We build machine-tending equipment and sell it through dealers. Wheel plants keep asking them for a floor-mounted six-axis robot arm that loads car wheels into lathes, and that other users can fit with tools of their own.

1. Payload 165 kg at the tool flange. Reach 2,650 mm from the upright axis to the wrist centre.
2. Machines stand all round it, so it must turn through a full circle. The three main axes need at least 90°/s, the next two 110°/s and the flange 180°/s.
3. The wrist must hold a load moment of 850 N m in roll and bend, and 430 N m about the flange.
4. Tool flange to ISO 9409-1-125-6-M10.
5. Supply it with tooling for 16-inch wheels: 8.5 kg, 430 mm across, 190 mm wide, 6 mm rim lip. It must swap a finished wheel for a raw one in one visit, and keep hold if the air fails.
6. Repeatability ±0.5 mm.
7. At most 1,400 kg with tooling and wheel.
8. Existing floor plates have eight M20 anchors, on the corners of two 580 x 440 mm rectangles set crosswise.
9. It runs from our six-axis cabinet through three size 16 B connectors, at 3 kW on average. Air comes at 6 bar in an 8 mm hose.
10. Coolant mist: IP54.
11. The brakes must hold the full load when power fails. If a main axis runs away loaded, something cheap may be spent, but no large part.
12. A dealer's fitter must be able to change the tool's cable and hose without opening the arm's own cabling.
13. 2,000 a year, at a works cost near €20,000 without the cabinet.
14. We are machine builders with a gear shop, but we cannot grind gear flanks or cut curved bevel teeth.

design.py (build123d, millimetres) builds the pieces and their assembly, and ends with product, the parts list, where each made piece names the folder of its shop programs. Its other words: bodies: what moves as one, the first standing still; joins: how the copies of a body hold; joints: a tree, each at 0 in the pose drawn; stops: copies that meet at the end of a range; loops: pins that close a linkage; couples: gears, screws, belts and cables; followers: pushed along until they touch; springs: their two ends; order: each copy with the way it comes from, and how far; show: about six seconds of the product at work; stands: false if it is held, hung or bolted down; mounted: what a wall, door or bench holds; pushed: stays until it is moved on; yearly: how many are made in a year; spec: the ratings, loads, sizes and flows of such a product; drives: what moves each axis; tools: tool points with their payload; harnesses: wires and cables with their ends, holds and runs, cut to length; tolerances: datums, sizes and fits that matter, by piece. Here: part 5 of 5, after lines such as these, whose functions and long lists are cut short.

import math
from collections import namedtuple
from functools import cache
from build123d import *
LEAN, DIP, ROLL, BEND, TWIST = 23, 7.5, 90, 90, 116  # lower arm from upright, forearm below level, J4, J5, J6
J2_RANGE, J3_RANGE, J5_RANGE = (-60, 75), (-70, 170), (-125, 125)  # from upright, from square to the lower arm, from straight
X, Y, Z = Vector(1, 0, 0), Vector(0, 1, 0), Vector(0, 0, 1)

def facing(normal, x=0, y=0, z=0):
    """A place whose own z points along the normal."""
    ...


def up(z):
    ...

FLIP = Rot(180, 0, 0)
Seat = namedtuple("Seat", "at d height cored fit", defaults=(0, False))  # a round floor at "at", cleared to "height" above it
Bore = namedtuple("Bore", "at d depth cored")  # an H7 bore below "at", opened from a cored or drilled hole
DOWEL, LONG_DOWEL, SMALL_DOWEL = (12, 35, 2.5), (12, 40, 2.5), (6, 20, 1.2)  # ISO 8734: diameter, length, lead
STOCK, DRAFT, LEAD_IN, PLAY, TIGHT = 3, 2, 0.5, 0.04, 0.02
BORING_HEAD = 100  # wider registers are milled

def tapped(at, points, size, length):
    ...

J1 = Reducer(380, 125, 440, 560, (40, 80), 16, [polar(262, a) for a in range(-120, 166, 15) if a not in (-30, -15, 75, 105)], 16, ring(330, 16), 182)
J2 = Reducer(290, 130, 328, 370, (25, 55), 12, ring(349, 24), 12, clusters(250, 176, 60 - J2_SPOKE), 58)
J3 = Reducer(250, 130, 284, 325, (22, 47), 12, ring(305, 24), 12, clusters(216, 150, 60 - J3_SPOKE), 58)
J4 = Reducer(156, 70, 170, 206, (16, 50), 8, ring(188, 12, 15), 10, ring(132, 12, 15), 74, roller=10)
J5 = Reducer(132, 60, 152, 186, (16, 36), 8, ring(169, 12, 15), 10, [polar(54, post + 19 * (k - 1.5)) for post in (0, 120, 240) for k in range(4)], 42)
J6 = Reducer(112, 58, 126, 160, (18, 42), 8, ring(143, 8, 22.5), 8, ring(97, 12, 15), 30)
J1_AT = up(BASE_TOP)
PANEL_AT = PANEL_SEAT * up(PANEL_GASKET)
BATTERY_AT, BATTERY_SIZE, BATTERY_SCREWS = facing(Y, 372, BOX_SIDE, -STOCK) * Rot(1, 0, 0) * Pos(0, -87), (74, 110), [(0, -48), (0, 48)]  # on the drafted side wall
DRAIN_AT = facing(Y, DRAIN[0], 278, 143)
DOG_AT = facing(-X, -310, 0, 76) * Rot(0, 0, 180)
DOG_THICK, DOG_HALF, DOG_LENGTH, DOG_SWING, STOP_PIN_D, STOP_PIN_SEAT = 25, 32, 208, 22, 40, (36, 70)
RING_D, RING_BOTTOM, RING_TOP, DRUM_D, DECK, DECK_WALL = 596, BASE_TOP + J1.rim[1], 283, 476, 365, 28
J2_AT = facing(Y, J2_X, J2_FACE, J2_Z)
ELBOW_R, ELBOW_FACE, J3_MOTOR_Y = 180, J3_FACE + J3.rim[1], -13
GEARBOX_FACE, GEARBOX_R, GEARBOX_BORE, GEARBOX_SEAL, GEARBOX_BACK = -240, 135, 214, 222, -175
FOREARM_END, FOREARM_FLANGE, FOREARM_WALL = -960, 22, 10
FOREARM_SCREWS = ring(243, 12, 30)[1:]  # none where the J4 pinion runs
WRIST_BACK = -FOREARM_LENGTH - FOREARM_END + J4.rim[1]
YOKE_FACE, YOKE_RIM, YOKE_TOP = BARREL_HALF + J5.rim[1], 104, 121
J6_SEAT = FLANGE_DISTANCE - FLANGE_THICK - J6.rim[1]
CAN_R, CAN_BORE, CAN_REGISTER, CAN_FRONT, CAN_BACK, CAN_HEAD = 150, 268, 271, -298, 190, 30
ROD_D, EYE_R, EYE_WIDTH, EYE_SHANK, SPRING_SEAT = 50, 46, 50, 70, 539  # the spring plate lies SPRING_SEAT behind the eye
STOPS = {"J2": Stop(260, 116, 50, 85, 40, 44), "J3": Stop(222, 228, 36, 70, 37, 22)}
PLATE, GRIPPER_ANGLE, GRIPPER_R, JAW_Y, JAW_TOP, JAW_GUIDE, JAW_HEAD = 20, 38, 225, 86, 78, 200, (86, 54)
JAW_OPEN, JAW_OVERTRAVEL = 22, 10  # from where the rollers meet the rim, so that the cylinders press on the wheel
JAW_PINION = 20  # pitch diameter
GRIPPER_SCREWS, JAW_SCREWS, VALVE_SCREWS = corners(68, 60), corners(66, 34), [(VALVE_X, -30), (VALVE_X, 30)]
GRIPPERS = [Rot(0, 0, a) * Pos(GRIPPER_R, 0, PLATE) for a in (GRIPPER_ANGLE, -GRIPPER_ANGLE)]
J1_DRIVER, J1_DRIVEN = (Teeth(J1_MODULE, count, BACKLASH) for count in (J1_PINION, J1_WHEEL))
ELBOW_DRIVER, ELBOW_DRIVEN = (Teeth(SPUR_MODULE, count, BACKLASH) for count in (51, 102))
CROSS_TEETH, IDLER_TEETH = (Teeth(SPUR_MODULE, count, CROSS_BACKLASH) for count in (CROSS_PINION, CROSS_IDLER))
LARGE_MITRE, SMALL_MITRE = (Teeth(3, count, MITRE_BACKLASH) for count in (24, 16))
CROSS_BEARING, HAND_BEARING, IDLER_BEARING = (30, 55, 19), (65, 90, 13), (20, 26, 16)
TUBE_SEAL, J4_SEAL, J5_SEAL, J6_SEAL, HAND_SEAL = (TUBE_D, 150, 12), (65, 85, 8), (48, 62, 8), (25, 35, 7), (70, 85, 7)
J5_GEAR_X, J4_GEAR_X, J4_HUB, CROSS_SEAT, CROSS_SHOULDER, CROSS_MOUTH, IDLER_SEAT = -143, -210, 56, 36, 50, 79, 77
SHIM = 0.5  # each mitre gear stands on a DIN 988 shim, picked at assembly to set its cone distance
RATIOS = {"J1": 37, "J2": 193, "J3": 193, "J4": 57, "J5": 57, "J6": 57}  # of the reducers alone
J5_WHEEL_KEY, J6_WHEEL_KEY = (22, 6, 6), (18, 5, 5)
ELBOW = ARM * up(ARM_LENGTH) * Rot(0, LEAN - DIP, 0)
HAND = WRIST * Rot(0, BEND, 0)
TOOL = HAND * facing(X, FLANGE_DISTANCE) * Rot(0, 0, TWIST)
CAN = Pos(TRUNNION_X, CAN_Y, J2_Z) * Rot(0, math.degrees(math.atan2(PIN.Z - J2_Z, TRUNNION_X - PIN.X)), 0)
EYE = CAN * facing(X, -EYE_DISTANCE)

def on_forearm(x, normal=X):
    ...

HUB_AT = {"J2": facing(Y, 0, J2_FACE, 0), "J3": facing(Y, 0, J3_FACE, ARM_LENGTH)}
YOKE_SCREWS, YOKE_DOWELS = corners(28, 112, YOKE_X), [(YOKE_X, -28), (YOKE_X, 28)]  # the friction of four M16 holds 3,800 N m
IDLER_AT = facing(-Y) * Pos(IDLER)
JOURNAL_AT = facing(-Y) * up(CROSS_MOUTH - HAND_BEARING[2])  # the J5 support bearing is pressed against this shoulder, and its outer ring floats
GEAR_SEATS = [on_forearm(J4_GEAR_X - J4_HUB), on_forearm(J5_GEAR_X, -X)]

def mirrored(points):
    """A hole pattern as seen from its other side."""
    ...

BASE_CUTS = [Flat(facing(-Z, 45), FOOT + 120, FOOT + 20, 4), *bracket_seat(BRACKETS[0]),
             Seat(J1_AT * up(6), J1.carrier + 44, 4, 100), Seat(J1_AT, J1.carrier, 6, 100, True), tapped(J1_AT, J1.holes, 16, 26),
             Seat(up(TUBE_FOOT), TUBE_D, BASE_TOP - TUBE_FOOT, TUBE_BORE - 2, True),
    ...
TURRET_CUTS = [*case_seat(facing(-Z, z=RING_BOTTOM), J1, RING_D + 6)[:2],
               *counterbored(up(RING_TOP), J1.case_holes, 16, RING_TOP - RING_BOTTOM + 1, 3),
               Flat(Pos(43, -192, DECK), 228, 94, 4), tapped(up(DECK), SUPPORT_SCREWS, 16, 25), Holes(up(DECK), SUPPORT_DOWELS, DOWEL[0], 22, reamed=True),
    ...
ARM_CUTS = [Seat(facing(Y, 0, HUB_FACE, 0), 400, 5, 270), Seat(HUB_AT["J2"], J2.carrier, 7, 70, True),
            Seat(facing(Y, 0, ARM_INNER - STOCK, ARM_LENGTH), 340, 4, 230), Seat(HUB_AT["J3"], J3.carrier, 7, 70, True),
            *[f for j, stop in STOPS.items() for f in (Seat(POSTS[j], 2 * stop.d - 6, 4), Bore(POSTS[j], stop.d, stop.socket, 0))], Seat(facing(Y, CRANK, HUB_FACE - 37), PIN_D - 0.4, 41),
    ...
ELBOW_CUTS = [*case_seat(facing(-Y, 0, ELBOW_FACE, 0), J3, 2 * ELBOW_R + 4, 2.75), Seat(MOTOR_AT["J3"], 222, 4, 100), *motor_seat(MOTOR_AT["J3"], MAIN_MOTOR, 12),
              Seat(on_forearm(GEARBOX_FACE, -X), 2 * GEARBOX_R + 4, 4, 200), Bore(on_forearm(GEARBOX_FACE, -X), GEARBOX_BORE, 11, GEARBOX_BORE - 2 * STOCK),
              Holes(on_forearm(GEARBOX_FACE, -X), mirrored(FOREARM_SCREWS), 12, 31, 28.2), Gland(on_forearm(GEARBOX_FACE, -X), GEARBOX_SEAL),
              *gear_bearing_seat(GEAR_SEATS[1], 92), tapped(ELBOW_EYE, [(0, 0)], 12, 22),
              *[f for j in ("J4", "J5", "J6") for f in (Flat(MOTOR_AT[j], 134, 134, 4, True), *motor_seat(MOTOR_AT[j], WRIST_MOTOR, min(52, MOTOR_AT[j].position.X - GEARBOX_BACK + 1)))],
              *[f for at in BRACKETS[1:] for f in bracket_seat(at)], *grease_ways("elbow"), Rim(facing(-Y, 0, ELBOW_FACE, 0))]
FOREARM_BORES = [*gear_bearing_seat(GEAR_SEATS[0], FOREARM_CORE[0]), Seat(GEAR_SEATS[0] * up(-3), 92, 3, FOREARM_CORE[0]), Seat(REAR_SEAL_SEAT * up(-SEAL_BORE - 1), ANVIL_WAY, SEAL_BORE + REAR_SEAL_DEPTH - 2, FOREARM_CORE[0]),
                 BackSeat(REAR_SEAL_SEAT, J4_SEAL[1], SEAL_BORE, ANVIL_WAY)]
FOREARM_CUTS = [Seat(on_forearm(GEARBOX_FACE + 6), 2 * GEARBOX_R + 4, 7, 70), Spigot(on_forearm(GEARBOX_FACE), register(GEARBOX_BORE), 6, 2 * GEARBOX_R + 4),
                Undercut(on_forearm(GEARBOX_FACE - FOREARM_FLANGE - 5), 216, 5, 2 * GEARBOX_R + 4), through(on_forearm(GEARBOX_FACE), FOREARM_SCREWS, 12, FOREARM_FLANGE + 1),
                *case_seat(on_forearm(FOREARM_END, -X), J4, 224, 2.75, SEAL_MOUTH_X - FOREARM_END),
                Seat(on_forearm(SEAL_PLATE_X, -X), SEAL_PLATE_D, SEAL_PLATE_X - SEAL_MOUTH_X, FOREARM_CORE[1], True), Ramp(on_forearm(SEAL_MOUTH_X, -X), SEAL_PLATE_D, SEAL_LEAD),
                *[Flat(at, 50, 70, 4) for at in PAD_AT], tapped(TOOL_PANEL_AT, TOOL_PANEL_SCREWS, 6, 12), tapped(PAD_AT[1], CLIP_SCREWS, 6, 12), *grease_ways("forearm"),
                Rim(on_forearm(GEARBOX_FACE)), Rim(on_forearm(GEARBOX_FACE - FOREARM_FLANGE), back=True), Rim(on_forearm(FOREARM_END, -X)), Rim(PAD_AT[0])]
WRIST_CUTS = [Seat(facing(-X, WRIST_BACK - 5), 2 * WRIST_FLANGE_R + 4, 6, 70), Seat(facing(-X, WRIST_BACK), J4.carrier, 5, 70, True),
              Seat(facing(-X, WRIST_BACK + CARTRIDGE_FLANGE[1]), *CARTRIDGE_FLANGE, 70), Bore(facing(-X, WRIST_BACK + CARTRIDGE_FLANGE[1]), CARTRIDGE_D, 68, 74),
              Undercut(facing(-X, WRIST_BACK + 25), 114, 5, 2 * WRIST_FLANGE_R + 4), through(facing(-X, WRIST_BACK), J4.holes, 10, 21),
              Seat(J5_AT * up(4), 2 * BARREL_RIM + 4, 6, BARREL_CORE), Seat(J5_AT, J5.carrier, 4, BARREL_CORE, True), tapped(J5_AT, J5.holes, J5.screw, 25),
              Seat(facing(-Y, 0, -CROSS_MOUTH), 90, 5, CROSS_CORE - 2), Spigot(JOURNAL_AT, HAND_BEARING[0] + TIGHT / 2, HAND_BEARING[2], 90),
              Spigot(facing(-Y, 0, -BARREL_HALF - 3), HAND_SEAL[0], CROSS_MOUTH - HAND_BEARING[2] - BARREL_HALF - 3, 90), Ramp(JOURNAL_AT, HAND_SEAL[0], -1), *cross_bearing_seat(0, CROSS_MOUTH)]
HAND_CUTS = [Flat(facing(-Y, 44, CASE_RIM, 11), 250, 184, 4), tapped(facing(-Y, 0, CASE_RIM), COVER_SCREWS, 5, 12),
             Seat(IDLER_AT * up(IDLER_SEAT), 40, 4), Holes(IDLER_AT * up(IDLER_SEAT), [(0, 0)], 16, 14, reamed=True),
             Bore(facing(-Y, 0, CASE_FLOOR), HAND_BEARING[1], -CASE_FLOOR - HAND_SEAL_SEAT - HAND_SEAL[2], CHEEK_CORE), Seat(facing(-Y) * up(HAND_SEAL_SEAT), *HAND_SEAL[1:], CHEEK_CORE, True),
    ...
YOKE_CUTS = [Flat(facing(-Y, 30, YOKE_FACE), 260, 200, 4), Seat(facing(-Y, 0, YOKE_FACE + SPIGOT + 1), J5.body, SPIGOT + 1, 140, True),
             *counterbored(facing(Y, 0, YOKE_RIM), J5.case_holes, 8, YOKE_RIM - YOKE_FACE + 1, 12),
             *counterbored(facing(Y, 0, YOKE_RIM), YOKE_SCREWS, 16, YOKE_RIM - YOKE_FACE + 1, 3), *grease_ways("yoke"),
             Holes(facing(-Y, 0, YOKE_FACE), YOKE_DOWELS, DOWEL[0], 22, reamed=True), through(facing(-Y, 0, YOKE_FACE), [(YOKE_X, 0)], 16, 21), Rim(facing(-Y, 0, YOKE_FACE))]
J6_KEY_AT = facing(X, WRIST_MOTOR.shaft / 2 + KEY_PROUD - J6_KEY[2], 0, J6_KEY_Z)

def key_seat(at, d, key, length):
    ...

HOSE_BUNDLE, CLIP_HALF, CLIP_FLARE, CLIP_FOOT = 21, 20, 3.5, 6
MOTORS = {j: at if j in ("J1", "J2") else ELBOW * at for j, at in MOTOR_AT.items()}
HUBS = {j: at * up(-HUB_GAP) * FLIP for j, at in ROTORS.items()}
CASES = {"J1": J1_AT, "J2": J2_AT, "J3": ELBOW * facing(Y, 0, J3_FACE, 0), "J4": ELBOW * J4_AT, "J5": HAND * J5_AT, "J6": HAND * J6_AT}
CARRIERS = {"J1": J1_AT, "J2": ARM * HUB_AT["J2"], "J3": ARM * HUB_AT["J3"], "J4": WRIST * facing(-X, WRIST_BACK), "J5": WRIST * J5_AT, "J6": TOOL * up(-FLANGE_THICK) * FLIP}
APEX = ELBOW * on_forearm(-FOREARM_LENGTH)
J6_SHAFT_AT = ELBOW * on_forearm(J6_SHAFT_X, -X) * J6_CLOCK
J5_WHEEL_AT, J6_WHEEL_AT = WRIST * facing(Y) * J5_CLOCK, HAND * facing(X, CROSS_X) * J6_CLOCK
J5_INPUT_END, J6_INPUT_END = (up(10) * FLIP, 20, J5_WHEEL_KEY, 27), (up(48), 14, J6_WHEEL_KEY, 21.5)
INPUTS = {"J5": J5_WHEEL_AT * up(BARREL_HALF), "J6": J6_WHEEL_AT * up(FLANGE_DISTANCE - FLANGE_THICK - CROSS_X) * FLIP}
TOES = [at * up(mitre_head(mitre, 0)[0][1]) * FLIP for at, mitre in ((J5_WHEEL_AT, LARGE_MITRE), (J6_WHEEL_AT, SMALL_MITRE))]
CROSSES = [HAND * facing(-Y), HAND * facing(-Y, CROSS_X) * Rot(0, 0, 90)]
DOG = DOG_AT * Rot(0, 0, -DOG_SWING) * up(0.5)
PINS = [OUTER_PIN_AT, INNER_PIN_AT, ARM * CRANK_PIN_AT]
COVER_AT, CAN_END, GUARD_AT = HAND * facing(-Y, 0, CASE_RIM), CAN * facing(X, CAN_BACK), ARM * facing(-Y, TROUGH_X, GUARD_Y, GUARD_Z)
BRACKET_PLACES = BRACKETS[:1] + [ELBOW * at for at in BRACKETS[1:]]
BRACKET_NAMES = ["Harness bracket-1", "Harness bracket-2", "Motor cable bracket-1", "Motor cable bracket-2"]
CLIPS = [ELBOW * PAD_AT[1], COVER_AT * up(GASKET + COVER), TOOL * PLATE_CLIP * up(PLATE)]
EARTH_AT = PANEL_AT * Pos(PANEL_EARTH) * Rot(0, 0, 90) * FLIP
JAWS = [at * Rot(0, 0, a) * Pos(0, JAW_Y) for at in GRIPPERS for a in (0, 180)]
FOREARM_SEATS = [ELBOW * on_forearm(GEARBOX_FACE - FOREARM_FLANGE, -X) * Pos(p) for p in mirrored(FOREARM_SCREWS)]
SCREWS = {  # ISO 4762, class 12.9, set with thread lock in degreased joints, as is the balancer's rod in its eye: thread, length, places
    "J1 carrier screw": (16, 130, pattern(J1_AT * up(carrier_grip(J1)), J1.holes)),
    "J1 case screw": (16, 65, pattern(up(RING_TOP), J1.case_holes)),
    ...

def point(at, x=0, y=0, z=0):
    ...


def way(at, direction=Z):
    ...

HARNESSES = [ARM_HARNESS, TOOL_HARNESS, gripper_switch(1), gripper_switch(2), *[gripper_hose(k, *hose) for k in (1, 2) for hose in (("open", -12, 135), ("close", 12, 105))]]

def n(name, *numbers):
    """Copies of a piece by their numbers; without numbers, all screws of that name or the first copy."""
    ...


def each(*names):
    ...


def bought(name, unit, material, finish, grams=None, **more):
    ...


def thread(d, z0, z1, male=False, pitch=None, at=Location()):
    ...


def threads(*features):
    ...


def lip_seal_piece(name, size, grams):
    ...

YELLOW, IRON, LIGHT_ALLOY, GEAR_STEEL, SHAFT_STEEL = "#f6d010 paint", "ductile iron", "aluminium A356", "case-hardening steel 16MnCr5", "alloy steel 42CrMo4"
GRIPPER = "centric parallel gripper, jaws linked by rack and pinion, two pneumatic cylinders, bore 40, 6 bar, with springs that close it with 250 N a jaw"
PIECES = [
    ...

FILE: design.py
    bought("Idler needle bearing", "drawn cup needle bearing HK2016, 20 x 26 x 16", "bearing steel", "bright steel", 19),
    *[bought(f"{name} shim", f"shim ring {size} x {SHIM}, steel, DIN 988", "steel", "steel")
      for name, size in (("J5 pinion", "45 x 55"), ("J6 pinion", "20 x 28"), ("J5 wheel", "20 x 28"), ("J6 wheel", "14 x 20"), ("Cross gear", "30 x 42"), ("Cross bearing", "45 x 55"))],
    bought("J5 wave spring", "wave spring washer 45 x 55 x 0.5, 5 high when free", "spring steel", "blackened steel", 3, flexible=True),
    bought("J6 wave spring", "wave spring washer 20 x 28 x 0.3, 2 high when free", "spring steel", "blackened steel", 0.7, flexible=True),
    *[bought(f"{j} wheel key", f"round-ended feather key {width} x {height} x {length}", "steel C45", "steel") for j, (length, width, height) in (("J5", J5_WHEEL_KEY), ("J6", J6_WHEEL_KEY))],
    bought("Elbow gear circlip", "bore circlip DIN 472 100 x 3, groove 103.5 x 3.15", "spring steel", "blackened steel", 43),
    bought("Rod wiper", "metal-cased rod wiper 50 x 60 x 7, nbr", "rubber NBR", "black rubber", 18),
    bought("Rod bush", "sintered bronze bush 50 x 56 x 40", "sintered bronze", "bronze", 135),
    bought("Guide bush", "wrapped bush 20 x 23 x 20", "bronze", "bronze", 15),
    bought("Thrust washer", "bronze thrust washer 45 x 70 x 2", "bronze", "bronze", 38),
    bought("Gear thrust washer", "bronze thrust washer 52 x 78 x 2", "bronze", "bronze", 45),
    bought("End washer", "hardened shaft end washer 6.4 x 25 x 3", "steel", "zinc steel", 11),
    bought("J5 pinion circlip", "shaft circlip DIN 471 45 x 1.75, groove 42.5 x 1.85", "spring steel", "blackened steel", 7.2),
    bought("J6 pinion circlip", "shaft circlip DIN 471 20 x 1.2, groove 19 x 1.3", "spring steel", "blackened steel", 1.3),
    bought("Cross gear circlip", "shaft circlip DIN 471 30 x 1.5, groove 28.6 x 1.6", "spring steel", "blackened steel", 3.2),
    bought("Bore circlip", "bore circlip DIN 472 55 x 2", "spring steel", "blackened steel", 8.3, flexible=True),
    bought("Parallel key", "round-ended feather key 8 x 7 x 25", "steel C45", "steel", 10),
    bought("Lock nut", "slotted lock nut KM8, M40 x 1.5", "steel", "steel", 85, threads=[thread(40, 0, 9)]),
    *[lip_seal_piece(*seal) for seal in (("Tube seal", TUBE_SEAL, 130), ("J4 shaft seal", J4_SEAL, 35), ("J5 shaft seal", J5_SEAL, 22), ("J6 shaft seal", J6_SEAL, 7), ("J5 support seal", HAND_SEAL, 30))],
    bought("Grease nipple", "grease nipple M6, DIN 71412 A, straight", "zinc steel", "zinc steel", 3.1, threads=[thread(6, 0, -5.5, True)]),
    bought("Pin nipple", "grease nipple M8x1, DIN 71412 A, straight", "zinc steel", "zinc steel", 4.4, threads=[thread(8, 0, -5.5, True, 1)]),
    bought("Can breather", "breather plug M12 x 1.5 with membrane and O-ring, IP67", "brass", "nickel", 18, threads=[thread(12, 0, -10, True, 1.5)]),
    *[bought(name, "taper screw plug DIN906 M14x1.5, steel, hexagon socket 7", "mild steel S235", finish, 9.4, threads=[thread(14, 0, -10, True)])
      for name, finish in (("Grease plug", "blackened steel"), ("Jacking plug", YELLOW))],
    *[bought(f"{name} dowel", f"hardened dowel pin {d} m6 x {length}, steel, ISO 8734", "hardened steel, 60 HRC", "ground steel")
      for name, (d, length, _) in (("Support", DOWEL), ("Yoke", LONG_DOWEL), ("Finger", SMALL_DOWEL))],
    bought("Panel socket", "heavy-duty connector, size 16 B, with its crimp insert in a sealed bulkhead housing with two levers", "aluminium", "grey paint", 240),
    bought("Battery box", "encoder backup battery box with lid, seal and 0.5 A resettable fuse, 4 x D cell, 6 V", "ABS", "black plastic", 720),
    bought("Air bulkhead", "push-in bulkhead fitting for 8 mm hose, M16 x 1", "brass", "nickel", 40, threads=[thread(16, 0, -20, True, 1)]),
    bought("Tool socket", "panel feed-through M12 A, 8 pins, plug to socket, M16 x 1", "brass", "nickel", 35, threads=[thread(16, 0, -20, True, 1)]),
    bought("Cable entry", "split cable entry clamp with slit grommets and face seal, IP54, for a 70 mm hole", "PA6-GF30", "black plastic", 150),
    bought("Bulkhead nut", "panel nut M16 x 1", "brass", "nickel", 6, threads=[thread(16, 0, 6, pitch=1)]),
    bought("Earth stud", "earth stud M6 with collar", "brass", "brass", 8, threads=[thread(6, 0, -20, True)]),
    bought("Earth lug", "tubular cable lug 16 mm2, M6", "copper", "tin", 7),
    bought("Earth washer", "spring washer M6, DIN 127 B, pressed flat", "spring steel", "zinc steel", 0.8),
    {"Earth nut": {"bought": "ISO4032 M6"}, "Tool dowel": {"bought": "ISO2338 10x24"}, "Forearm washer": {"bought": "ISO7089 M12"}},
    bought("Hose clip", f"hinged conduit clamp {HOSE_BUNDLE} mm with trumpet mouths, two M6", "PA6-GF30", "black plastic", 28),
    bought("Valve block", "valve block with inlet check valve and two 5/2 solenoid valves, 24 V 2 W", "aluminium", "black paint", 420),
    bought("Gripper body", GRIPPER, "aluminium", "black paint", 3900),
    bought("Gripper jaw", GRIPPER, "steel", "steel", 1500, threads=threads(tapped(up(JAW_TOP), JAW_SCREWS, 8, 17))),
    bought("Gripper pinion", GRIPPER, "steel", "steel", 35),
    bought("Workpiece", "cast alloy car wheel, 16 inch", "aluminium", "aluminium", 8500, prop=True),
    {name: {"bought": f"ISO4762 M{size}x{length}", "finish": YELLOW if name == "Can cover screw" else "blackened steel"} for name, (size, length, _) in SCREWS.items()},
]


def motor_case(size, k):
    return [f"{size} motor {part}-{k}" for part in ("stator", "brake", "encoder")]


def motor_screws(size, k):
    return n(f"{size} motor screw", *range(4 * k - 3, 4 * k + 1))


def motor_on_link(size, *numbers):
    return [copy for k in numbers for copy in motor_case(size, k) + motor_screws(size, k) + n(f"{size} seat O-ring", k)]


def case_side(j):
    return each(f"{j} reducer case", f"{j} case O-ring", f"{j} case screw")


def carrier_side(j):
    return each(f"{j} reducer carrier", f"{j} carrier O-ring")


def jaw(k):
    pairs = [copy for name in ("Grip roller", "Roller screw", "Finger dowel") for copy in n(name, 2 * k - 1, 2 * k)]
    return n("Gripper jaw", k) + n("Finger", k) + pairs + n("Finger screw", *range(4 * k - 3, 4 * k + 1))


FOREARM_WASHERS = n("Forearm washer", *range(1, len(FOREARM_SEATS) + 1))
BODIES = {
    "base": ["Base-1"],
    "turret": each("Turret", "Tube seal", "Balancer support", "Support screw", "Harness shield", "Shield screw") + case_side("J1") + case_side("J2") + motor_on_link("Main", 1, 2)
    + n("Trunnion pin", 1, 2) + n("Pin screw", *range(1, 9)) + each("Hood gasket", "Cable hood", "Hood screw", "Cable entry", "Entry screw") + n("Grease nipple", 1, 2) + n("Pin nipple", 1, 2) + n("Support dowel", 1, 2),
    "lower arm": each("Lower arm", "J2 hub screw", "J3 hub screw", "Crank pin", "Harness guard", "Guard screw", "Clamp screw", "J2 stop post", "J3 stop post", "Stop buffer", "J3 stop buffer")
    + carrier_side("J2") + carrier_side("J3") + n("Pin screw", *range(9, 13)) + n("Harness clamp", 1, 2) + n("Grease plug", 2, 3) + n("Pin nipple", 3),

    "forearm": each("Elbow housing", "Gearbox O-ring", "Forearm", "Forearm screw", "Seal plate", "Seal plate O-ring", "Tool panel", "Tool panel screw", "Tool socket", "Hose clip") + n("Clip screw", 1, 2) + case_side("J3") + case_side("J4")
    + motor_on_link("Main", 3) + motor_on_link("Wrist", 1, 2, 3) + n("Harness bracket", 2) + n("Motor cable bracket", 1, 2) + n("Bracket screw", *range(3, 9)) + n("Air bulkhead", 2) + n("Bulkhead nut", 2, 3)
    + n("Grease nipple", 3, 4, 6) + n("Grease plug", 4, 6) + n("Elbow gear bearing outer", 1, 2) + n("Elbow gear circlip", 1, 2) + n("J4 shaft seal", 1, 2) + FOREARM_WASHERS,
    "wrist": each("Wrist housing", "Wrist screw", "Pinion cartridge", "J5 carrier screw", "J5 support bearing inner", "Cross gear bearing outer", "Cross bearing shim", "Bore circlip")
    + carrier_side("J4") + carrier_side("J5") + n("J5 pinion bearing outer", 1, 2),
    "fork": each("J6 housing", "Wrist yoke", "Yoke screw", "J5 support bearing outer", "J5 support seal", "Idler pin", "Cover gasket", "Gear cover", "Gear cover screw") + case_side("J5") + case_side("J6")
    + n("Cross gear bearing outer", 2) + n("Cross bearing shim", 2) + n("Bore circlip", 2) + n("Grease nipple", 5) + n("Grease plug", 5) + n("Yoke dowel", 1, 2) + n("Hose clip", 2) + n("Clip screw", 3, 4),
    "flange": each("Tool flange", "Flange screw", "Centring ring", "Tool dowel", "Gripper plate", "Tool screw", "Gripper screw", "Valve block", "Valve screw") + carrier_side("J6")
    + n("Gripper body", 1, 2) + n("Hose clip", 3) + n("Clip screw", 5, 6),
    **{f"jaw {k}": jaw(k) + n("Workpiece") * (k == 1) for k in (1, 2, 3, 4)},
    **{f"gripper pinion {k}": n("Gripper pinion", k) for k in (1, 2)},
    "J1 dog": each("Stop dog", "Dog buffer"),
    "balancer": each("Balancer can", "Can cover", "Can breather", "Can cover screw", "Guide bar", "Rod bush", "Rod wiper", "Outer spring", "Inner spring") + n("Needle bearing", 1, 2) + n("Thrust washer", 1, 2) + n("Jacking plug", 1, 2, 3),
    "balancer rod": each("Balancer rod", "Rod eye", "Spring plate", "Lock nut", "Guide bush") + n("Needle bearing", 3, 4),
    "J1 centre gear": each("J1 reducer input", "J1 centre gear", "Centre gear screw"),
    "J1 rotor": ["Main motor rotor-1", "J1 pinion-1", "Main draw bolt-1"],
    "J2 rotor": ["Main motor rotor-2", "J2 reducer input-1", "Main draw bolt-2"],
    "J3 rotor": ["Main motor rotor-3", "J3 reducer input-1", "Main draw bolt-3"],
    "J4 shaft": each("J4 shaft", "J4 gear", "Gear thrust washer", "Elbow gear bearing inner", "J4 reducer input", "J5 shaft seal"),
    "J4 rotor": ["Wrist motor rotor-1", "Wrist pinion-1", "Wrist draw bolt-1"],
    "J5 input": each("J5 reducer input", "J5 bevel wheel", "J5 wheel shim", "J5 wheel key", "End washer") + n("Bevel wheel screw", 1),
    "J5 shaft": each("J5 shaft", "J5 gear", "J5 spline sleeve", "J5 bevel pinion", "J5 pinion circlip", "J5 wave spring", "J6 shaft seal")
    + n("Elbow gear bearing inner", 2) + n("J5 pinion shim", 1, 2) + n("J5 pinion bearing inner", 1, 2) + n("J6 pinion bearing outer", 1, 2),
    "J5 rotor": ["Wrist motor rotor-2", "Wrist pinion-2", "Wrist draw bolt-2"],
    "J6 input": ["J6 reducer input-1", "J6 bevel wheel-1", "J6 wheel shim-1", "J6 wheel key-1", "End washer-2", "Bevel wheel screw-2"],
    "J6 front cross shaft": ["Cross bevel gear-2", "Cross gear bearing inner-2", "Cross gear circlip-2", "Cross spur pinion-2"] + n("Cross gear shim", 2, 4),
    "J6 idler": each("Cross idler gear", "Idler needle bearing"),
    "J6 rear cross shaft": each("Cross bevel gear", "Cross gear bearing inner", "Cross gear circlip", "Cross spur pinion") + n("Cross gear shim", 1, 3),
    "J6 rotor": ["Wrist motor rotor-3"] + each("J6 coupling", "J6 shaft", "Parallel key", "J6 spline sleeve", "J6 bevel pinion", "J6 pinion circlip", "J6 wave spring")
    + n("J6 pinion bearing inner", 1, 2) + n("J6 pinion shim", 1, 2),
}


def hinge(name, on, moves, at, limits=None, now=0):
    return {"name": name, "type": "hinge", "on": on, "moves": moves, "at": point(at), "axis": way(at), **({"range": [v - now for v in limits]} if limits else {})}


JOINTS = [
    hinge("J1", "base", "turret", up(RING_BOTTOM), (-180, 180)),
    hinge("J1 dog", "base", "J1 dog", DOG_AT * up(DOG_THICK / 2), (-DOG_SWING, DOG_SWING), -DOG_SWING),
    hinge("J2", "turret", "lower arm", J2_AT * FLIP, J2_RANGE, LEAN),
    hinge("J3", "lower arm", "forearm", CASES["J3"], J3_RANGE, LEAN - DIP),  # from the lower arm; with J2 the forearm sweeps 375 degrees against the floor
    hinge("J4", "forearm", "wrist", CASES["J4"] * FLIP, (-360, 360), ROLL),
    hinge("J5", "wrist", "fork", CASES["J5"], J5_RANGE, BEND),
    hinge("J6", "fork", "flange", CASES["J6"] * FLIP, (-360, 360), TWIST),
    hinge("balancer swing", "turret", "balancer", CAN * facing(Y)),
    {"name": "balancer stroke", "type": "slide", "on": "balancer", "moves": "balancer rod", "at": point(CAN, CAN_FRONT), "axis": way(CAN, -X), "range": [-26, 169]},  # what the crank gives over the range of J2
    *[hinge(body, on, body, at) for body, on, at in (
        ("J1 centre gear", "turret", J1_AT), ("J1 rotor", "turret", MOTORS["J1"]), ("J2 rotor", "turret", MOTORS["J2"]), ("J3 rotor", "forearm", MOTORS["J3"]),
        ("J4 shaft", "forearm", ELBOW * on_forearm(J4_GEAR_X)), ("J4 rotor", "forearm", MOTORS["J4"]),
        ("J5 input", "fork", CARRIERS["J5"]), ("J5 shaft", "forearm", APEX), ("J5 rotor", "forearm", MOTORS["J5"]),
        ("J6 input", "fork", J6_WHEEL_AT), ("J6 front cross shaft", "fork", CROSSES[1]), ("J6 idler", "fork", HAND * IDLER_AT * up(IDLER_SEAT)),
        ("J6 rear cross shaft", "fork", CROSSES[0]), ("J6 rotor", "forearm", APEX))],
    *[{"name": f"jaw {k}", "type": "slide", "on": "flange", "moves": f"jaw {k}", "at": point(TOOL * at, z=50), "axis": way(TOOL * at, Y), "range": [-JAW_OVERTRAVEL, JAW_OPEN]} for k, at in enumerate(JAWS, 1)],
    *[hinge(f"gripper pinion {k}", "flange", f"gripper pinion {k}", TOOL * at * up(19)) for k, at in enumerate(GRIPPERS, 1)],
]


def reducer_couple(j, follows, sign=1):
    return {"follows": follows, "drive": j, "ratio": sign * RATIOS[j], "between": each(f"{j} reducer input", f"{j} reducer carrier"), "unit": True}


def gear_couple(follows, drive, first, second, teeth=(SMALL_MITRE, SMALL_MITRE)):
    return {"follows": follows, "drive": drive, "ratio": -teeth[1].count / teeth[0].count, "between": [first, second]}


def jaw_couples(k):
    pinion, first, second, feed = f"gripper pinion {k}", 2 * k - 1, 2 * k, math.radians(JAW_PINION / 2)
    return [{"follows": pinion, "drive": f"jaw {first}", "ratio": 1 / feed, "between": [f"Gripper pinion-{k}", f"Gripper jaw-{first}"], "unit": True},
            {"follows": f"jaw {second}", "drive": pinion, "ratio": feed, "between": [f"Gripper jaw-{second}", f"Gripper pinion-{k}"], "unit": True}]


# The J5 motor also turns with J4, and the J6 motor with J4 and J5, so that the bevel pinions roll on with the wrist.
COUPLES = [
    reducer_couple("J1", "J1 centre gear", -1), gear_couple("J1 rotor", "J1 centre gear", "J1 pinion-1", "J1 centre gear-1", (J1_DRIVER, J1_DRIVEN)),
    reducer_couple("J2", "J2 rotor", -1), reducer_couple("J3", "J3 rotor", -1),
    reducer_couple("J4", "J4 shaft"), gear_couple("J4 rotor", "J4 shaft", "Wrist pinion-1", "J4 gear-1", (ELBOW_DRIVER, ELBOW_DRIVEN)),
    reducer_couple("J5", "J5 input", -1), {"follows": "J5 shaft", "drive": "J5", "ratio": RATIOS["J5"] - 1, "between": ["J5 bevel pinion-1", "J5 bevel wheel-1"]},
    gear_couple("J5 rotor", "J5 shaft", "Wrist pinion-2", "J5 gear-1", (ELBOW_DRIVER, ELBOW_DRIVEN)),
    reducer_couple("J6", "J6 input"), gear_couple("J6 front cross shaft", "J6 input", "Cross bevel gear-2", "J6 bevel wheel-1"),
    gear_couple("J6 idler", "J6 front cross shaft", "Cross idler gear-1", "Cross spur pinion-2", (IDLER_TEETH, CROSS_TEETH)),
    gear_couple("J6 rear cross shaft", "J6 idler", "Cross spur pinion-1", "Cross idler gear-1", (CROSS_TEETH, IDLER_TEETH)),
    gear_couple("J6 rotor", "J6 rear cross shaft", "J6 bevel pinion-1", "Cross bevel gear-1"),
    *jaw_couples(1), *jaw_couples(2),
]


def bearing_fits(name, housing, shaft, *numbers):
    return [fit for k in numbers or (1,) for fit in ([f"{name} bearing outer-{k}", housing, "press"], [f"{name} bearing inner-{k}", shaft, "press"])]


JOINS = [
    *[[a, b, "press"] for a, b in (("Cable tube-1", "Base-1"), ("Tube seal-1", "Turret-1"), ("Pinion cartridge-1", "Wrist housing-1"), ("Rod bush-1", "Balancer can-1"), ("Guide bush-1", "Balancer rod-1"),
                                   ("Guide bar-1", "Can cover-1"), ("Tool dowel-1", "Tool flange-1"), ("Needle bearing-1", "Balancer can-1"), ("Needle bearing-2", "Balancer can-1"),
                                   ("Needle bearing-3", "Rod eye-1"), ("Needle bearing-4", "Rod eye-1"), ("Rod wiper-1", "Balancer can-1"), ("Idler needle bearing-1", "Cross idler gear-1"),
                                   ("Idler pin-1", "J6 housing-1"), ("Seal plate-1", "Forearm-1"), ("J4 shaft seal-1", "Forearm-1"), ("J4 shaft seal-2", "Seal plate-1"),
                                   ("J5 shaft seal-1", "J4 reducer input-1"), ("J6 shaft seal-1", "J5 shaft-1"), ("J5 support seal-1", "J6 housing-1"))],
    ["Stop pin-1", "Base-1", "press"], ["Dog buffer-1", "Stop dog-1", "press"], ["Gear thrust washer-1", "J4 gear-1", "glue"],
    *[[f"{j} stop post-1", other, "press"] for j, sleeve in zip(STOPS, each("Stop buffer", "J3 stop buffer")) for other in ("Lower arm-1", sleeve)],
    # The dowels are m6 in H7, a transition fit that is tapped in with retaining compound
    *[[f"{name} dowel-{k}", host, "press"] for name, host in (("Support", "Turret-1"), ("Yoke", "J6 housing-1")) for k in (1, 2)],
    *[[f"Finger dowel-{k}", f"Gripper jaw-{(k + 1) // 2}", "press"] for k in range(1, 9)],
    ["J5 pinion circlip-1", "J5 bevel pinion-1", "snap"], ["J6 pinion circlip-1", "J6 bevel pinion-1", "snap"], *[[f"Cross gear circlip-{k}", f"Cross bevel gear-{k}", "snap"] for k in (1, 2)],
    ["Elbow gear circlip-1", "Forearm-1", "snap"], ["Elbow gear circlip-2", "Elbow housing-1", "snap"],
    *bearing_fits("Elbow gear", "Forearm-1", "J4 gear-1"), *bearing_fits("Elbow gear", "Elbow housing-1", "J5 gear-1", 2), ["J5 support bearing inner-1", "Wrist housing-1", "press"],
    *bearing_fits("J5 pinion", "Pinion cartridge-1", "J5 bevel pinion-1"), *bearing_fits("J6 pinion", "J5 bevel pinion-1", "J6 bevel pinion-1"),
    ["J5 pinion bearing outer-2", "Pinion cartridge-1", "press"], ["J6 pinion bearing outer-2", "J5 bevel pinion-1", "press"],
    *[[f"Cross gear bearing inner-{k}", f"Cross bevel gear-{k}", "press"] for k in (1, 2)],
]


# ---------------------------------------------------------------- order of assembly
def put(pieces, at=None, travel=150, direction=Z):
    """One step: the pieces come in along the z of a place."""
    pieces = pieces if isinstance(pieces, list) else [pieces] if pieces[0] == "@" else n(pieces)
    return {"put": pieces, **({"from": way(at, direction), "travel": travel} if at is not None else {})}


def fasten(name, *numbers):
    _, length, places = SCREWS[name]
    return put(n(name, *numbers), places[numbers[0] - 1 if numbers else 0], length + 70)


def group(name, *steps):
    return {"group": name, "steps": list(steps)}


def bearing(name, k=1):
    return [f"{name} bearing outer-{k}", f"{name} bearing inner-{k}"]


def sealed_reducer(j, *more):
    return group(f"{j} reducer", put(each(f"{j} reducer case", f"{j} reducer carrier") + n(f"{j} reducer input") * (j not in ("J2", "J3"))),
                 put(f"{j} case O-ring", CASES[j]), put(f"{j} carrier O-ring", CASES[j] * FLIP), *more)


def fit_motor(j, size, k, *on_shaft):
    return [group(f"{j} motor", put(motor_case(size, k) + n(f"{size} motor rotor", k)), put(n(f"{size} seat O-ring", k), HUBS[j]), *on_shaft),
            put(f"@{j} motor", MOTORS[j], 500), fasten(f"{size} motor screw", *range(4 * k - 3, 4 * k + 1))]


def fit_cross_gear(k):
    at = CROSSES[k - 1]
    return [group(f"cross gear {k}", put(n("Cross bevel gear", k)), put(n("Cross gear shim", k), at), put(bearing("Cross gear", k), at)), put(f"@cross gear {k}", at),
            put(n("Cross bearing shim", k), at), put(n("Bore circlip", k), at)]


def fit_pinion(j):
    name = f"{j} pinion"
    return [put(bearing(name, 1), FRONT), put(bearing(name, 2), APEX), group(name, put(f"{j} bevel pinion"), put(n(f"{name} shim", 1), APEX, 250)), put(f"@{name}", FRONT, 250),
            put(f"{j} wave spring", APEX), put(n(f"{name} shim", 2), APEX), put(f"{name} circlip", APEX)]


def fit_bevel_wheel(j, k, end):
    at = TOES[k - 1]
    return [put(f"{j} wheel shim", at), {"put": n(f"{j} wheel key"), "path": [way(INPUTS[j] * key_seat(*end), Z * 4), way(at, Z * 60)]}, put(f"{j} bevel wheel", at), put(n("End washer", k), at), fasten("Bevel wheel screw", k)]


def fit_bracket(k):
    return [put([BRACKET_NAMES[k - 1]], BRACKET_PLACES[k - 1]), fasten("Bracket screw", 2 * k - 1, 2 * k)]


ABOVE, FRONT, NEAR = Location(), APEX * FLIP, facing(-Y)
ORDER = [
    put("Base"), *fit_bracket(1), put("Cable tube", ABOVE), put("Grease plug", DRAIN_AT),
    group("dog", put("Stop pin"), put("Stop dog", DOG_AT * FLIP), put("Dog buffer", DOG, direction=Y)), put("@dog", DOG_AT),
    sealed_reducer("J1"), put("@J1 reducer", ABOVE, 300), fasten("J1 carrier screw"), put("J1 centre gear", ABOVE), fasten("Centre gear screw"),
    put("Turret", ABOVE, 300), fasten("J1 case screw"), put("Tube seal", ABOVE), put("Hood gasket", ABOVE), put("Cable hood", ABOVE), fasten("Hood screw"),
    put("Grease nipple", ABOVE), put(n("Grease nipple", 2), J2_AT),
    *fit_motor("J1", "Main", 1, put("J1 pinion", HUBS["J1"]), fasten("Main draw bolt", 1)),
    put(n("Support dowel", 1, 2), ABOVE), {"put": ["Balancer support-1"], "path": [[0, 0, 16], [0, -400, 0]]}, fasten("Support screw"),
    sealed_reducer("J2"), put("@J2 reducer", NEAR, 200), fasten("J2 case screw"), *fit_motor("J2", "Main", 2, put("J2 reducer input", HUBS["J2"]), fasten("Main draw bolt", 2)),
    group("lower arm", put("Lower arm"), put(each("J2 stop post", "J3 stop post"), J2_AT), put(each("Stop buffer", "J3 stop buffer"), J2_AT), put(n("Grease plug", 2, 3), NEAR)),
    {"put": ["@lower arm"], "path": [[0, -60, 0], [-300, 0, 700]]}, fasten("J2 hub screw"),
    group("elbow", put("Elbow housing"), sealed_reducer("J3"), put("@J3 reducer", NEAR), fasten("J3 case screw"),
          *fit_motor("J3", "Main", 3, put("J3 reducer input", HUBS["J3"]), fasten("Main draw bolt", 3)),
          *fit_bracket(2), *fit_bracket(3), *fit_bracket(4), put(n("Grease nipple", 3) + n("Grease plug", 4), J2_AT), put(n("Grease nipple", 4), ELBOW)),
    put("@elbow", J2_AT, 300), fasten("J3 hub screw"),
    put(bearing("Elbow gear", 2), FRONT), put(n("Elbow gear circlip", 2), FRONT), put("J5 gear", FRONT), put("Gearbox O-ring", FRONT),
    # The J4 gear is pressed in while the empty forearm stands over a tube that backs the inner ring.
    # A long mandrel, piloted in the gear's bore, then drives the rear seal to its shoulder, and the J4 shaft enters both seals from their air sides
    group("forearm", put("Forearm"), put(bearing("Elbow gear"), APEX), put("Elbow gear circlip", APEX), put("J4 gear", APEX), put("Gear thrust washer", APEX),
          put("J4 shaft seal", FRONT, 750), put("J4 shaft", FRONT, 900),
          group("seal plate", put("Seal plate"), put(n("J4 shaft seal", 2), FRONT), put("Seal plate O-ring", FRONT)), put("@seal plate", FRONT)),
    put("@forearm", FRONT), *[{"put": [washer], "path": [way(at, Z * 60), way(at, Vector(p) * 3)]} for washer, at, p in zip(FOREARM_WASHERS, FOREARM_SEATS, mirrored(FOREARM_SCREWS))],
    fasten("Forearm screw"), put(n("Grease nipple", 6), ELBOW), put(n("Grease plug", 6), ELBOW * FLIP),
    *fit_motor("J4", "Wrist", 1, put(n("Wrist pinion", 1), HUBS["J4"]), fasten("Wrist draw bolt", 1)),
    *fit_motor("J5", "Wrist", 2, put(n("Wrist pinion", 2), HUBS["J5"]), fasten("Wrist draw bolt", 2)),
    *fit_motor("J6", "Wrist", 3, put("J6 coupling", HUBS["J6"])),
    put("J5 shaft", FRONT, 1000),
    group("J6 shaft", put("J6 shaft"), put("Parallel key", J6_SHAFT_AT * J6_KEY_AT, 30)), put("@J6 shaft", FRONT, 1100), put("J6 shaft seal", FRONT),
    sealed_reducer("J4"), put("@J4 reducer", FRONT, 200), fasten("J4 case screw"), put("J5 shaft seal", FRONT), put("J6 spline sleeve", FRONT), put("J5 spline sleeve", FRONT),
    group("wrist", put("Wrist housing"), *fit_cross_gear(1),
          group("pinions", put("Pinion cartridge"), *fit_pinion("J5"), *fit_pinion("J6")),
          put("@pinions", APEX, 300)),
    put("@wrist", FRONT), *[{"put": n("Wrist screw", k), "path": [way(at, Z * 40), way(at, Vector(p) * 3)]} for k, (at, p) in enumerate(zip(SCREWS["Wrist screw"][2], J4.holes), 1)],
    sealed_reducer("J5", *fit_bevel_wheel("J5", 1, J5_INPUT_END)), put("@J5 reducer", CASES["J5"]), fasten("J5 carrier screw"),
    group("J6 housing", put("J6 housing"), put("J5 support seal", COVER_AT), *fit_cross_gear(2),
          sealed_reducer("J6", *fit_bevel_wheel("J6", 2, J6_INPUT_END)), put("@J6 reducer", TOOL), fasten("J6 case screw")),
    put("@J6 housing", COVER_AT, 250), put(bearing("J5 support"), COVER_AT),
    put("Wrist yoke", CASES["J5"]), put(n("Yoke dowel", 1, 2), CASES["J5"]), fasten("Yoke screw"), fasten("J5 case screw"), put(n("Grease nipple", 5) + n("Grease plug", 5), CASES["J5"]),
    put(n("Cross spur pinion", 1, 2), COVER_AT), put(n("Cross gear shim", 3, 4), COVER_AT), put(n("Cross gear circlip", 1, 2), COVER_AT),
    group("idler", put("Cross idler gear"), put("Idler needle bearing", COVER_AT), put("Idler pin", COVER_AT)), put("@idler", COVER_AT),
    put("Cover gasket", COVER_AT), put("Gear cover", COVER_AT), fasten("Gear cover screw"), put("Tool flange", TOOL), fasten("Flange screw"),
    group("balancer", put("Balancer can"), put("Rod bush", CAN_END * FLIP), put("Rod wiper", CAN_END * FLIP), put(n("Needle bearing", 1), J2_AT), put(n("Needle bearing", 2), NEAR),
          put(n("Thrust washer", 1), J2_AT), put(n("Thrust washer", 2), NEAR), put("Outer spring", CAN_END, 500), put("Inner spring", CAN_END, 500),
          group("rod", put("Balancer rod"), put("Guide bush", EYE), put("Spring plate", EYE), put("Lock nut", EYE)), put("@rod", CAN_END, 600),
          group("can cover", put("Can cover"), put("Guide bar", CAN_END * FLIP)), put("@can cover", CAN_END, 300), fasten("Can cover screw"),
          group("eye", put("Rod eye"), put(n("Needle bearing", 3), J2_AT), put(n("Needle bearing", 4), NEAR)), put("@eye", EYE * FLIP)),
    {"put": ["@balancer"], "path": [way(CAN, X * 140), [0, 0, 500]]},
    put(n("Trunnion pin", 1), PINS[0]), fasten("Pin screw", 1, 2, 3, 4), put(n("Trunnion pin", 2), PINS[1]), fasten("Pin screw", 5, 6, 7, 8), put("Crank pin", NEAR, 200), fasten("Pin screw", 9, 10, 11, 12),
    *[put(n("Pin nipple", k), at) for k, at in enumerate(PINS, 1)], put(n("Jacking plug", 1, 2, 3) + n("Can breather"), CAN_END),
    group("tool panel", put("Tool panel"), put(["Tool socket-1", "Air bulkhead-2"], FRONT), put(n("Bulkhead nut", 2, 3), APEX)), put("@tool panel", ELBOW), fasten("Tool panel screw"),
    put("Harness shield", NEAR), fasten("Shield screw"), put("Cable entry", ABOVE), fasten("Entry screw"), put("Battery box", BATTERY_AT), fasten("Battery box screw"),
    group("panel", put("Connector panel"), put(n("Panel socket", 1, 2, 3) + each("Air bulkhead", "Earth stud"), PANEL_AT), fasten("Socket screw"),
          put(each("Bulkhead nut", "Earth nut"), EARTH_AT), put("Earth lug", EARTH_AT), put("Earth washer", EARTH_AT), put(n("Earth nut", 2), EARTH_AT), put("Panel gasket", EARTH_AT)),
    put("@panel", PANEL_AT), fasten("Panel screw"),
    put(n("Harness clamp", 1, 2), NEAR), fasten("Clamp screw"), put("Harness guard", NEAR), fasten("Guard screw"),
    put(each("Centring ring", "Tool dowel"), TOOL), put("Gripper plate", TOOL), fasten("Tool screw"), put("Valve block", TOOL), fasten("Valve screw"),
    *[put(n("Gripper body", k) + n("Gripper pinion", k) + n("Gripper jaw", 2 * k - 1, 2 * k), TOOL) for k in (1, 2)], fasten("Gripper screw"),
    put(n("Finger dowel", *range(1, 9)), TOOL), put(n("Finger", 1, 2, 3, 4), TOOL), fasten("Finger screw"), put(n("Grip roller", *range(1, 9)), TOOL * FLIP), fasten("Roller screw"),
    *[step for k, at in enumerate(CLIPS, 1) for step in (put(n("Hose clip", k), at), fasten("Clip screw", 2 * k - 1, 2 * k))],
    {"put": ["Workpiece-1"], "path": [way(TOOL, Z * -32), way(TOOL * GRIPPERS[0], X * 450)], "aside": {copy: way(TOOL * JAWS[k - 1], Y * JAW_OPEN) for k in (1, 2) for copy in jaw(k)}},
]


def registers(features, *datums, position=0.05, milled=0, more=()):
    """Seats of reducers, motors and bearings are H7, and placed from the first of them; those too wide for the boring head may have a wider zone."""
    seats = [f for f in features if isinstance(f, Bore) and f.d != CROSS_SHOULDER or isinstance(f, Seat) and f.fit]
    return {"general": "ISO 2768-mK", "datums": list(datums), "features": [{"at": point(f.at, z=-2 if isinstance(f, Bore) else 2), "d": f.d, "size": "H7",
                                                                            "position": max(position, milled * (f.d > BORING_HEAD))} for f in seats] + list(more)}


def seat_datums(at, d, inward=-2):
    """A face, and the register in it."""
    return point(at, d / 2 - inward), point(at, d / 2, z=inward)


def shoulder(at, r):
    return {"at": point(at, r), "place": 0.1}


def pin_holes(at, points, d):
    return [{"at": point(at, *p, -4), "d": d, "size": "H7", "position": 0.03} for p in points]


TOLERANCES = {"Base": registers(BASE_CUTS, *seat_datums(J1_AT, J1.carrier, 2), position=0.1),
              "Turret": registers(TURRET_CUTS, *seat_datums(facing(-Z, z=RING_BOTTOM), J1.body), position=0.1),
              "Lower arm": registers(ARM_CUTS, *seat_datums(HUB_AT["J2"], J2.carrier, 2), position=0.15),
              "Elbow housing": registers(ELBOW_CUTS, *seat_datums(facing(-Y, 0, ELBOW_FACE, 0), J3.body), position=0.07, milled=0.08, more=[shoulder(GEAR_SEATS[1], 48), shoulder(on_forearm(GEARBOX_FACE), GEARBOX_R - 5)]),
              "Forearm": registers(FOREARM_CUTS + FOREARM_BORES, *seat_datums(on_forearm(FOREARM_END, -X), J4.body), position=0.1, more=[shoulder(GEAR_SEATS[0], 48), shoulder(on_forearm(GEARBOX_FACE), GEARBOX_R - 5)]),
              "Wrist housing": registers(WRIST_CUTS, *seat_datums(facing(-X, WRIST_BACK), J4.carrier, 2), position=0.04, milled=0.06,
                                         more=[{"at": point(JOURNAL_AT, z=6), "d": HAND_BEARING[0] + TIGHT / 2, "size": "js7", "position": 0.06}]),
              "J6 housing": registers(HAND_CUTS, *seat_datums(facing(X, J6_SEAT), J6.body), position=0.03, milled=0.04,
                                      more=pin_holes(IDLER_AT * up(IDLER_SEAT), [(0, 0)], 16) + pin_holes(facing(Y, 0, YOKE_FACE), YOKE_DOWELS, DOWEL[0])),
              "Wrist yoke": registers(YOKE_CUTS, *seat_datums(facing(-Y, 0, YOKE_FACE), J5.body), position=0.04, more=pin_holes(facing(-Y, 0, YOKE_FACE), YOKE_DOWELS, DOWEL[0])),
              "together": [["Wrist yoke", "J6 housing"]]}


def servo(j, size, k, rated, peak, speed, **more):
    return {"joint": j, "by": [f"{size} motor stator-{k}", f"{size} motor rotor-{k}"], "rated": rated, "peak": peak, "speed": speed, "brake": True, **more}


product = {
    "name": "Six-axis machine tending robot arm",
    "yearly": 2000,
    "pieces": {name: entry for entries in PIECES for name, entry in entries.items()},
    "bodies": BODIES,
    "joins": JOINS,
    "joints": JOINTS,
    "stops": [{"joint": "J1 dog", "at": at, "between": ["Stop dog-1", "Base-1"]} for at in (0, 2 * DOG_SWING)],
    "followers": [{"joint": "J1 dog", "between": ["Dog buffer-1", "Turret-1"], "pushed": True}],
    "couples": COUPLES,
    "loops": [{"between": ["balancer rod", "lower arm"], "at": point(EYE), "axis": [0, 1, 0]}],
    "springs": [{"copy": spring, "from": ["balancer", point(CAN, CAN_FRONT + CAN_HEAD)], "to": ["balancer rod", point(EYE, z=SPRING_SEAT)]} for spring in each("Outer spring", "Inner spring")],
    # Rated torque is the lesser of the reducer's and of the motor's times the ratio and an efficiency of 0.7 to 0.8.
    # With 165 kg at the flange J2 holds at most 4,300 N m beside the balancer, and J3 4,000; each brake holds 6,750.
    # The J6 motor turns with J5 as well as with J4
    "drives": [servo("J1", "Main", 1, 4400, 11000, 105), servo("J2", "Main", 2, 4400, 11000, 105), servo("J3", "Main", 3, 4400, 11000, 105),
               servo("J4", "Wrist", 1, 950, 2400, 130), servo("J5", "Wrist", 2, 950, 2400, 130, **{"with": "J4"}), servo("J6", "Wrist", 3, 480, 1200, 210, **{"with": "J4"}),
               # Each jaw has its own cylinder, which gives 754 N at 6 bar; the pinion only keeps the two in step. One valve works both, and at rest it grips; without air, springs still close each jaw with 250 N
               *[{"joint": f"jaw {k}", "by": [f"Gripper body-{(k + 1) // 2}", f"Gripper jaw-{k}"], "rated": 650, "peak": 750, "speed": 100} for k in (1, 2, 3, 4)]],
    # The payload is the arm's, at its flange. A gripper holds its 8.5 kg wheel by form: with no friction at all, 910 N across the axis or 1,590 N along it force the rollers apart
    "tools": [{"on": "Tool flange-1", "at": point(TOOL), "payload_kg": 165}],
    "tolerances": TOLERANCES,
    "harnesses": HARNESSES,
    "order": ORDER,
    "show": [{"move": {"jaw 3": JAW_OPEN, "J2": 10, "J3": 6}, "seconds": 0.8},
             {"move": {"jaw 3": 0}, "seconds": 0.3},
             {"move": {"J6": -2 * GRIPPER_ANGLE}, "seconds": 0.6},
             {"move": {"J2": -35, "J3": -30}, "seconds": 0.8},
             {"move": {"J1": -100, "J4": -180, "J5": -20}, "seconds": 1.7},
             {"move": {"J2": 20, "J3": -10, "J5": -35}, "seconds": 0.9},
             {"move": {"J2": -30, "J3": -25}, "seconds": 0.8},
             {"move": {"J1": 0, "J2": 0, "J3": 0, "J4": 0, "J5": 0, "J6": 0}, "seconds": 1.7}],
    "stands": False,
    "mounted": ["Base-1"],
    "spec": {"grams": 1_245_000, "watts": 3000, "ip": 54},
}
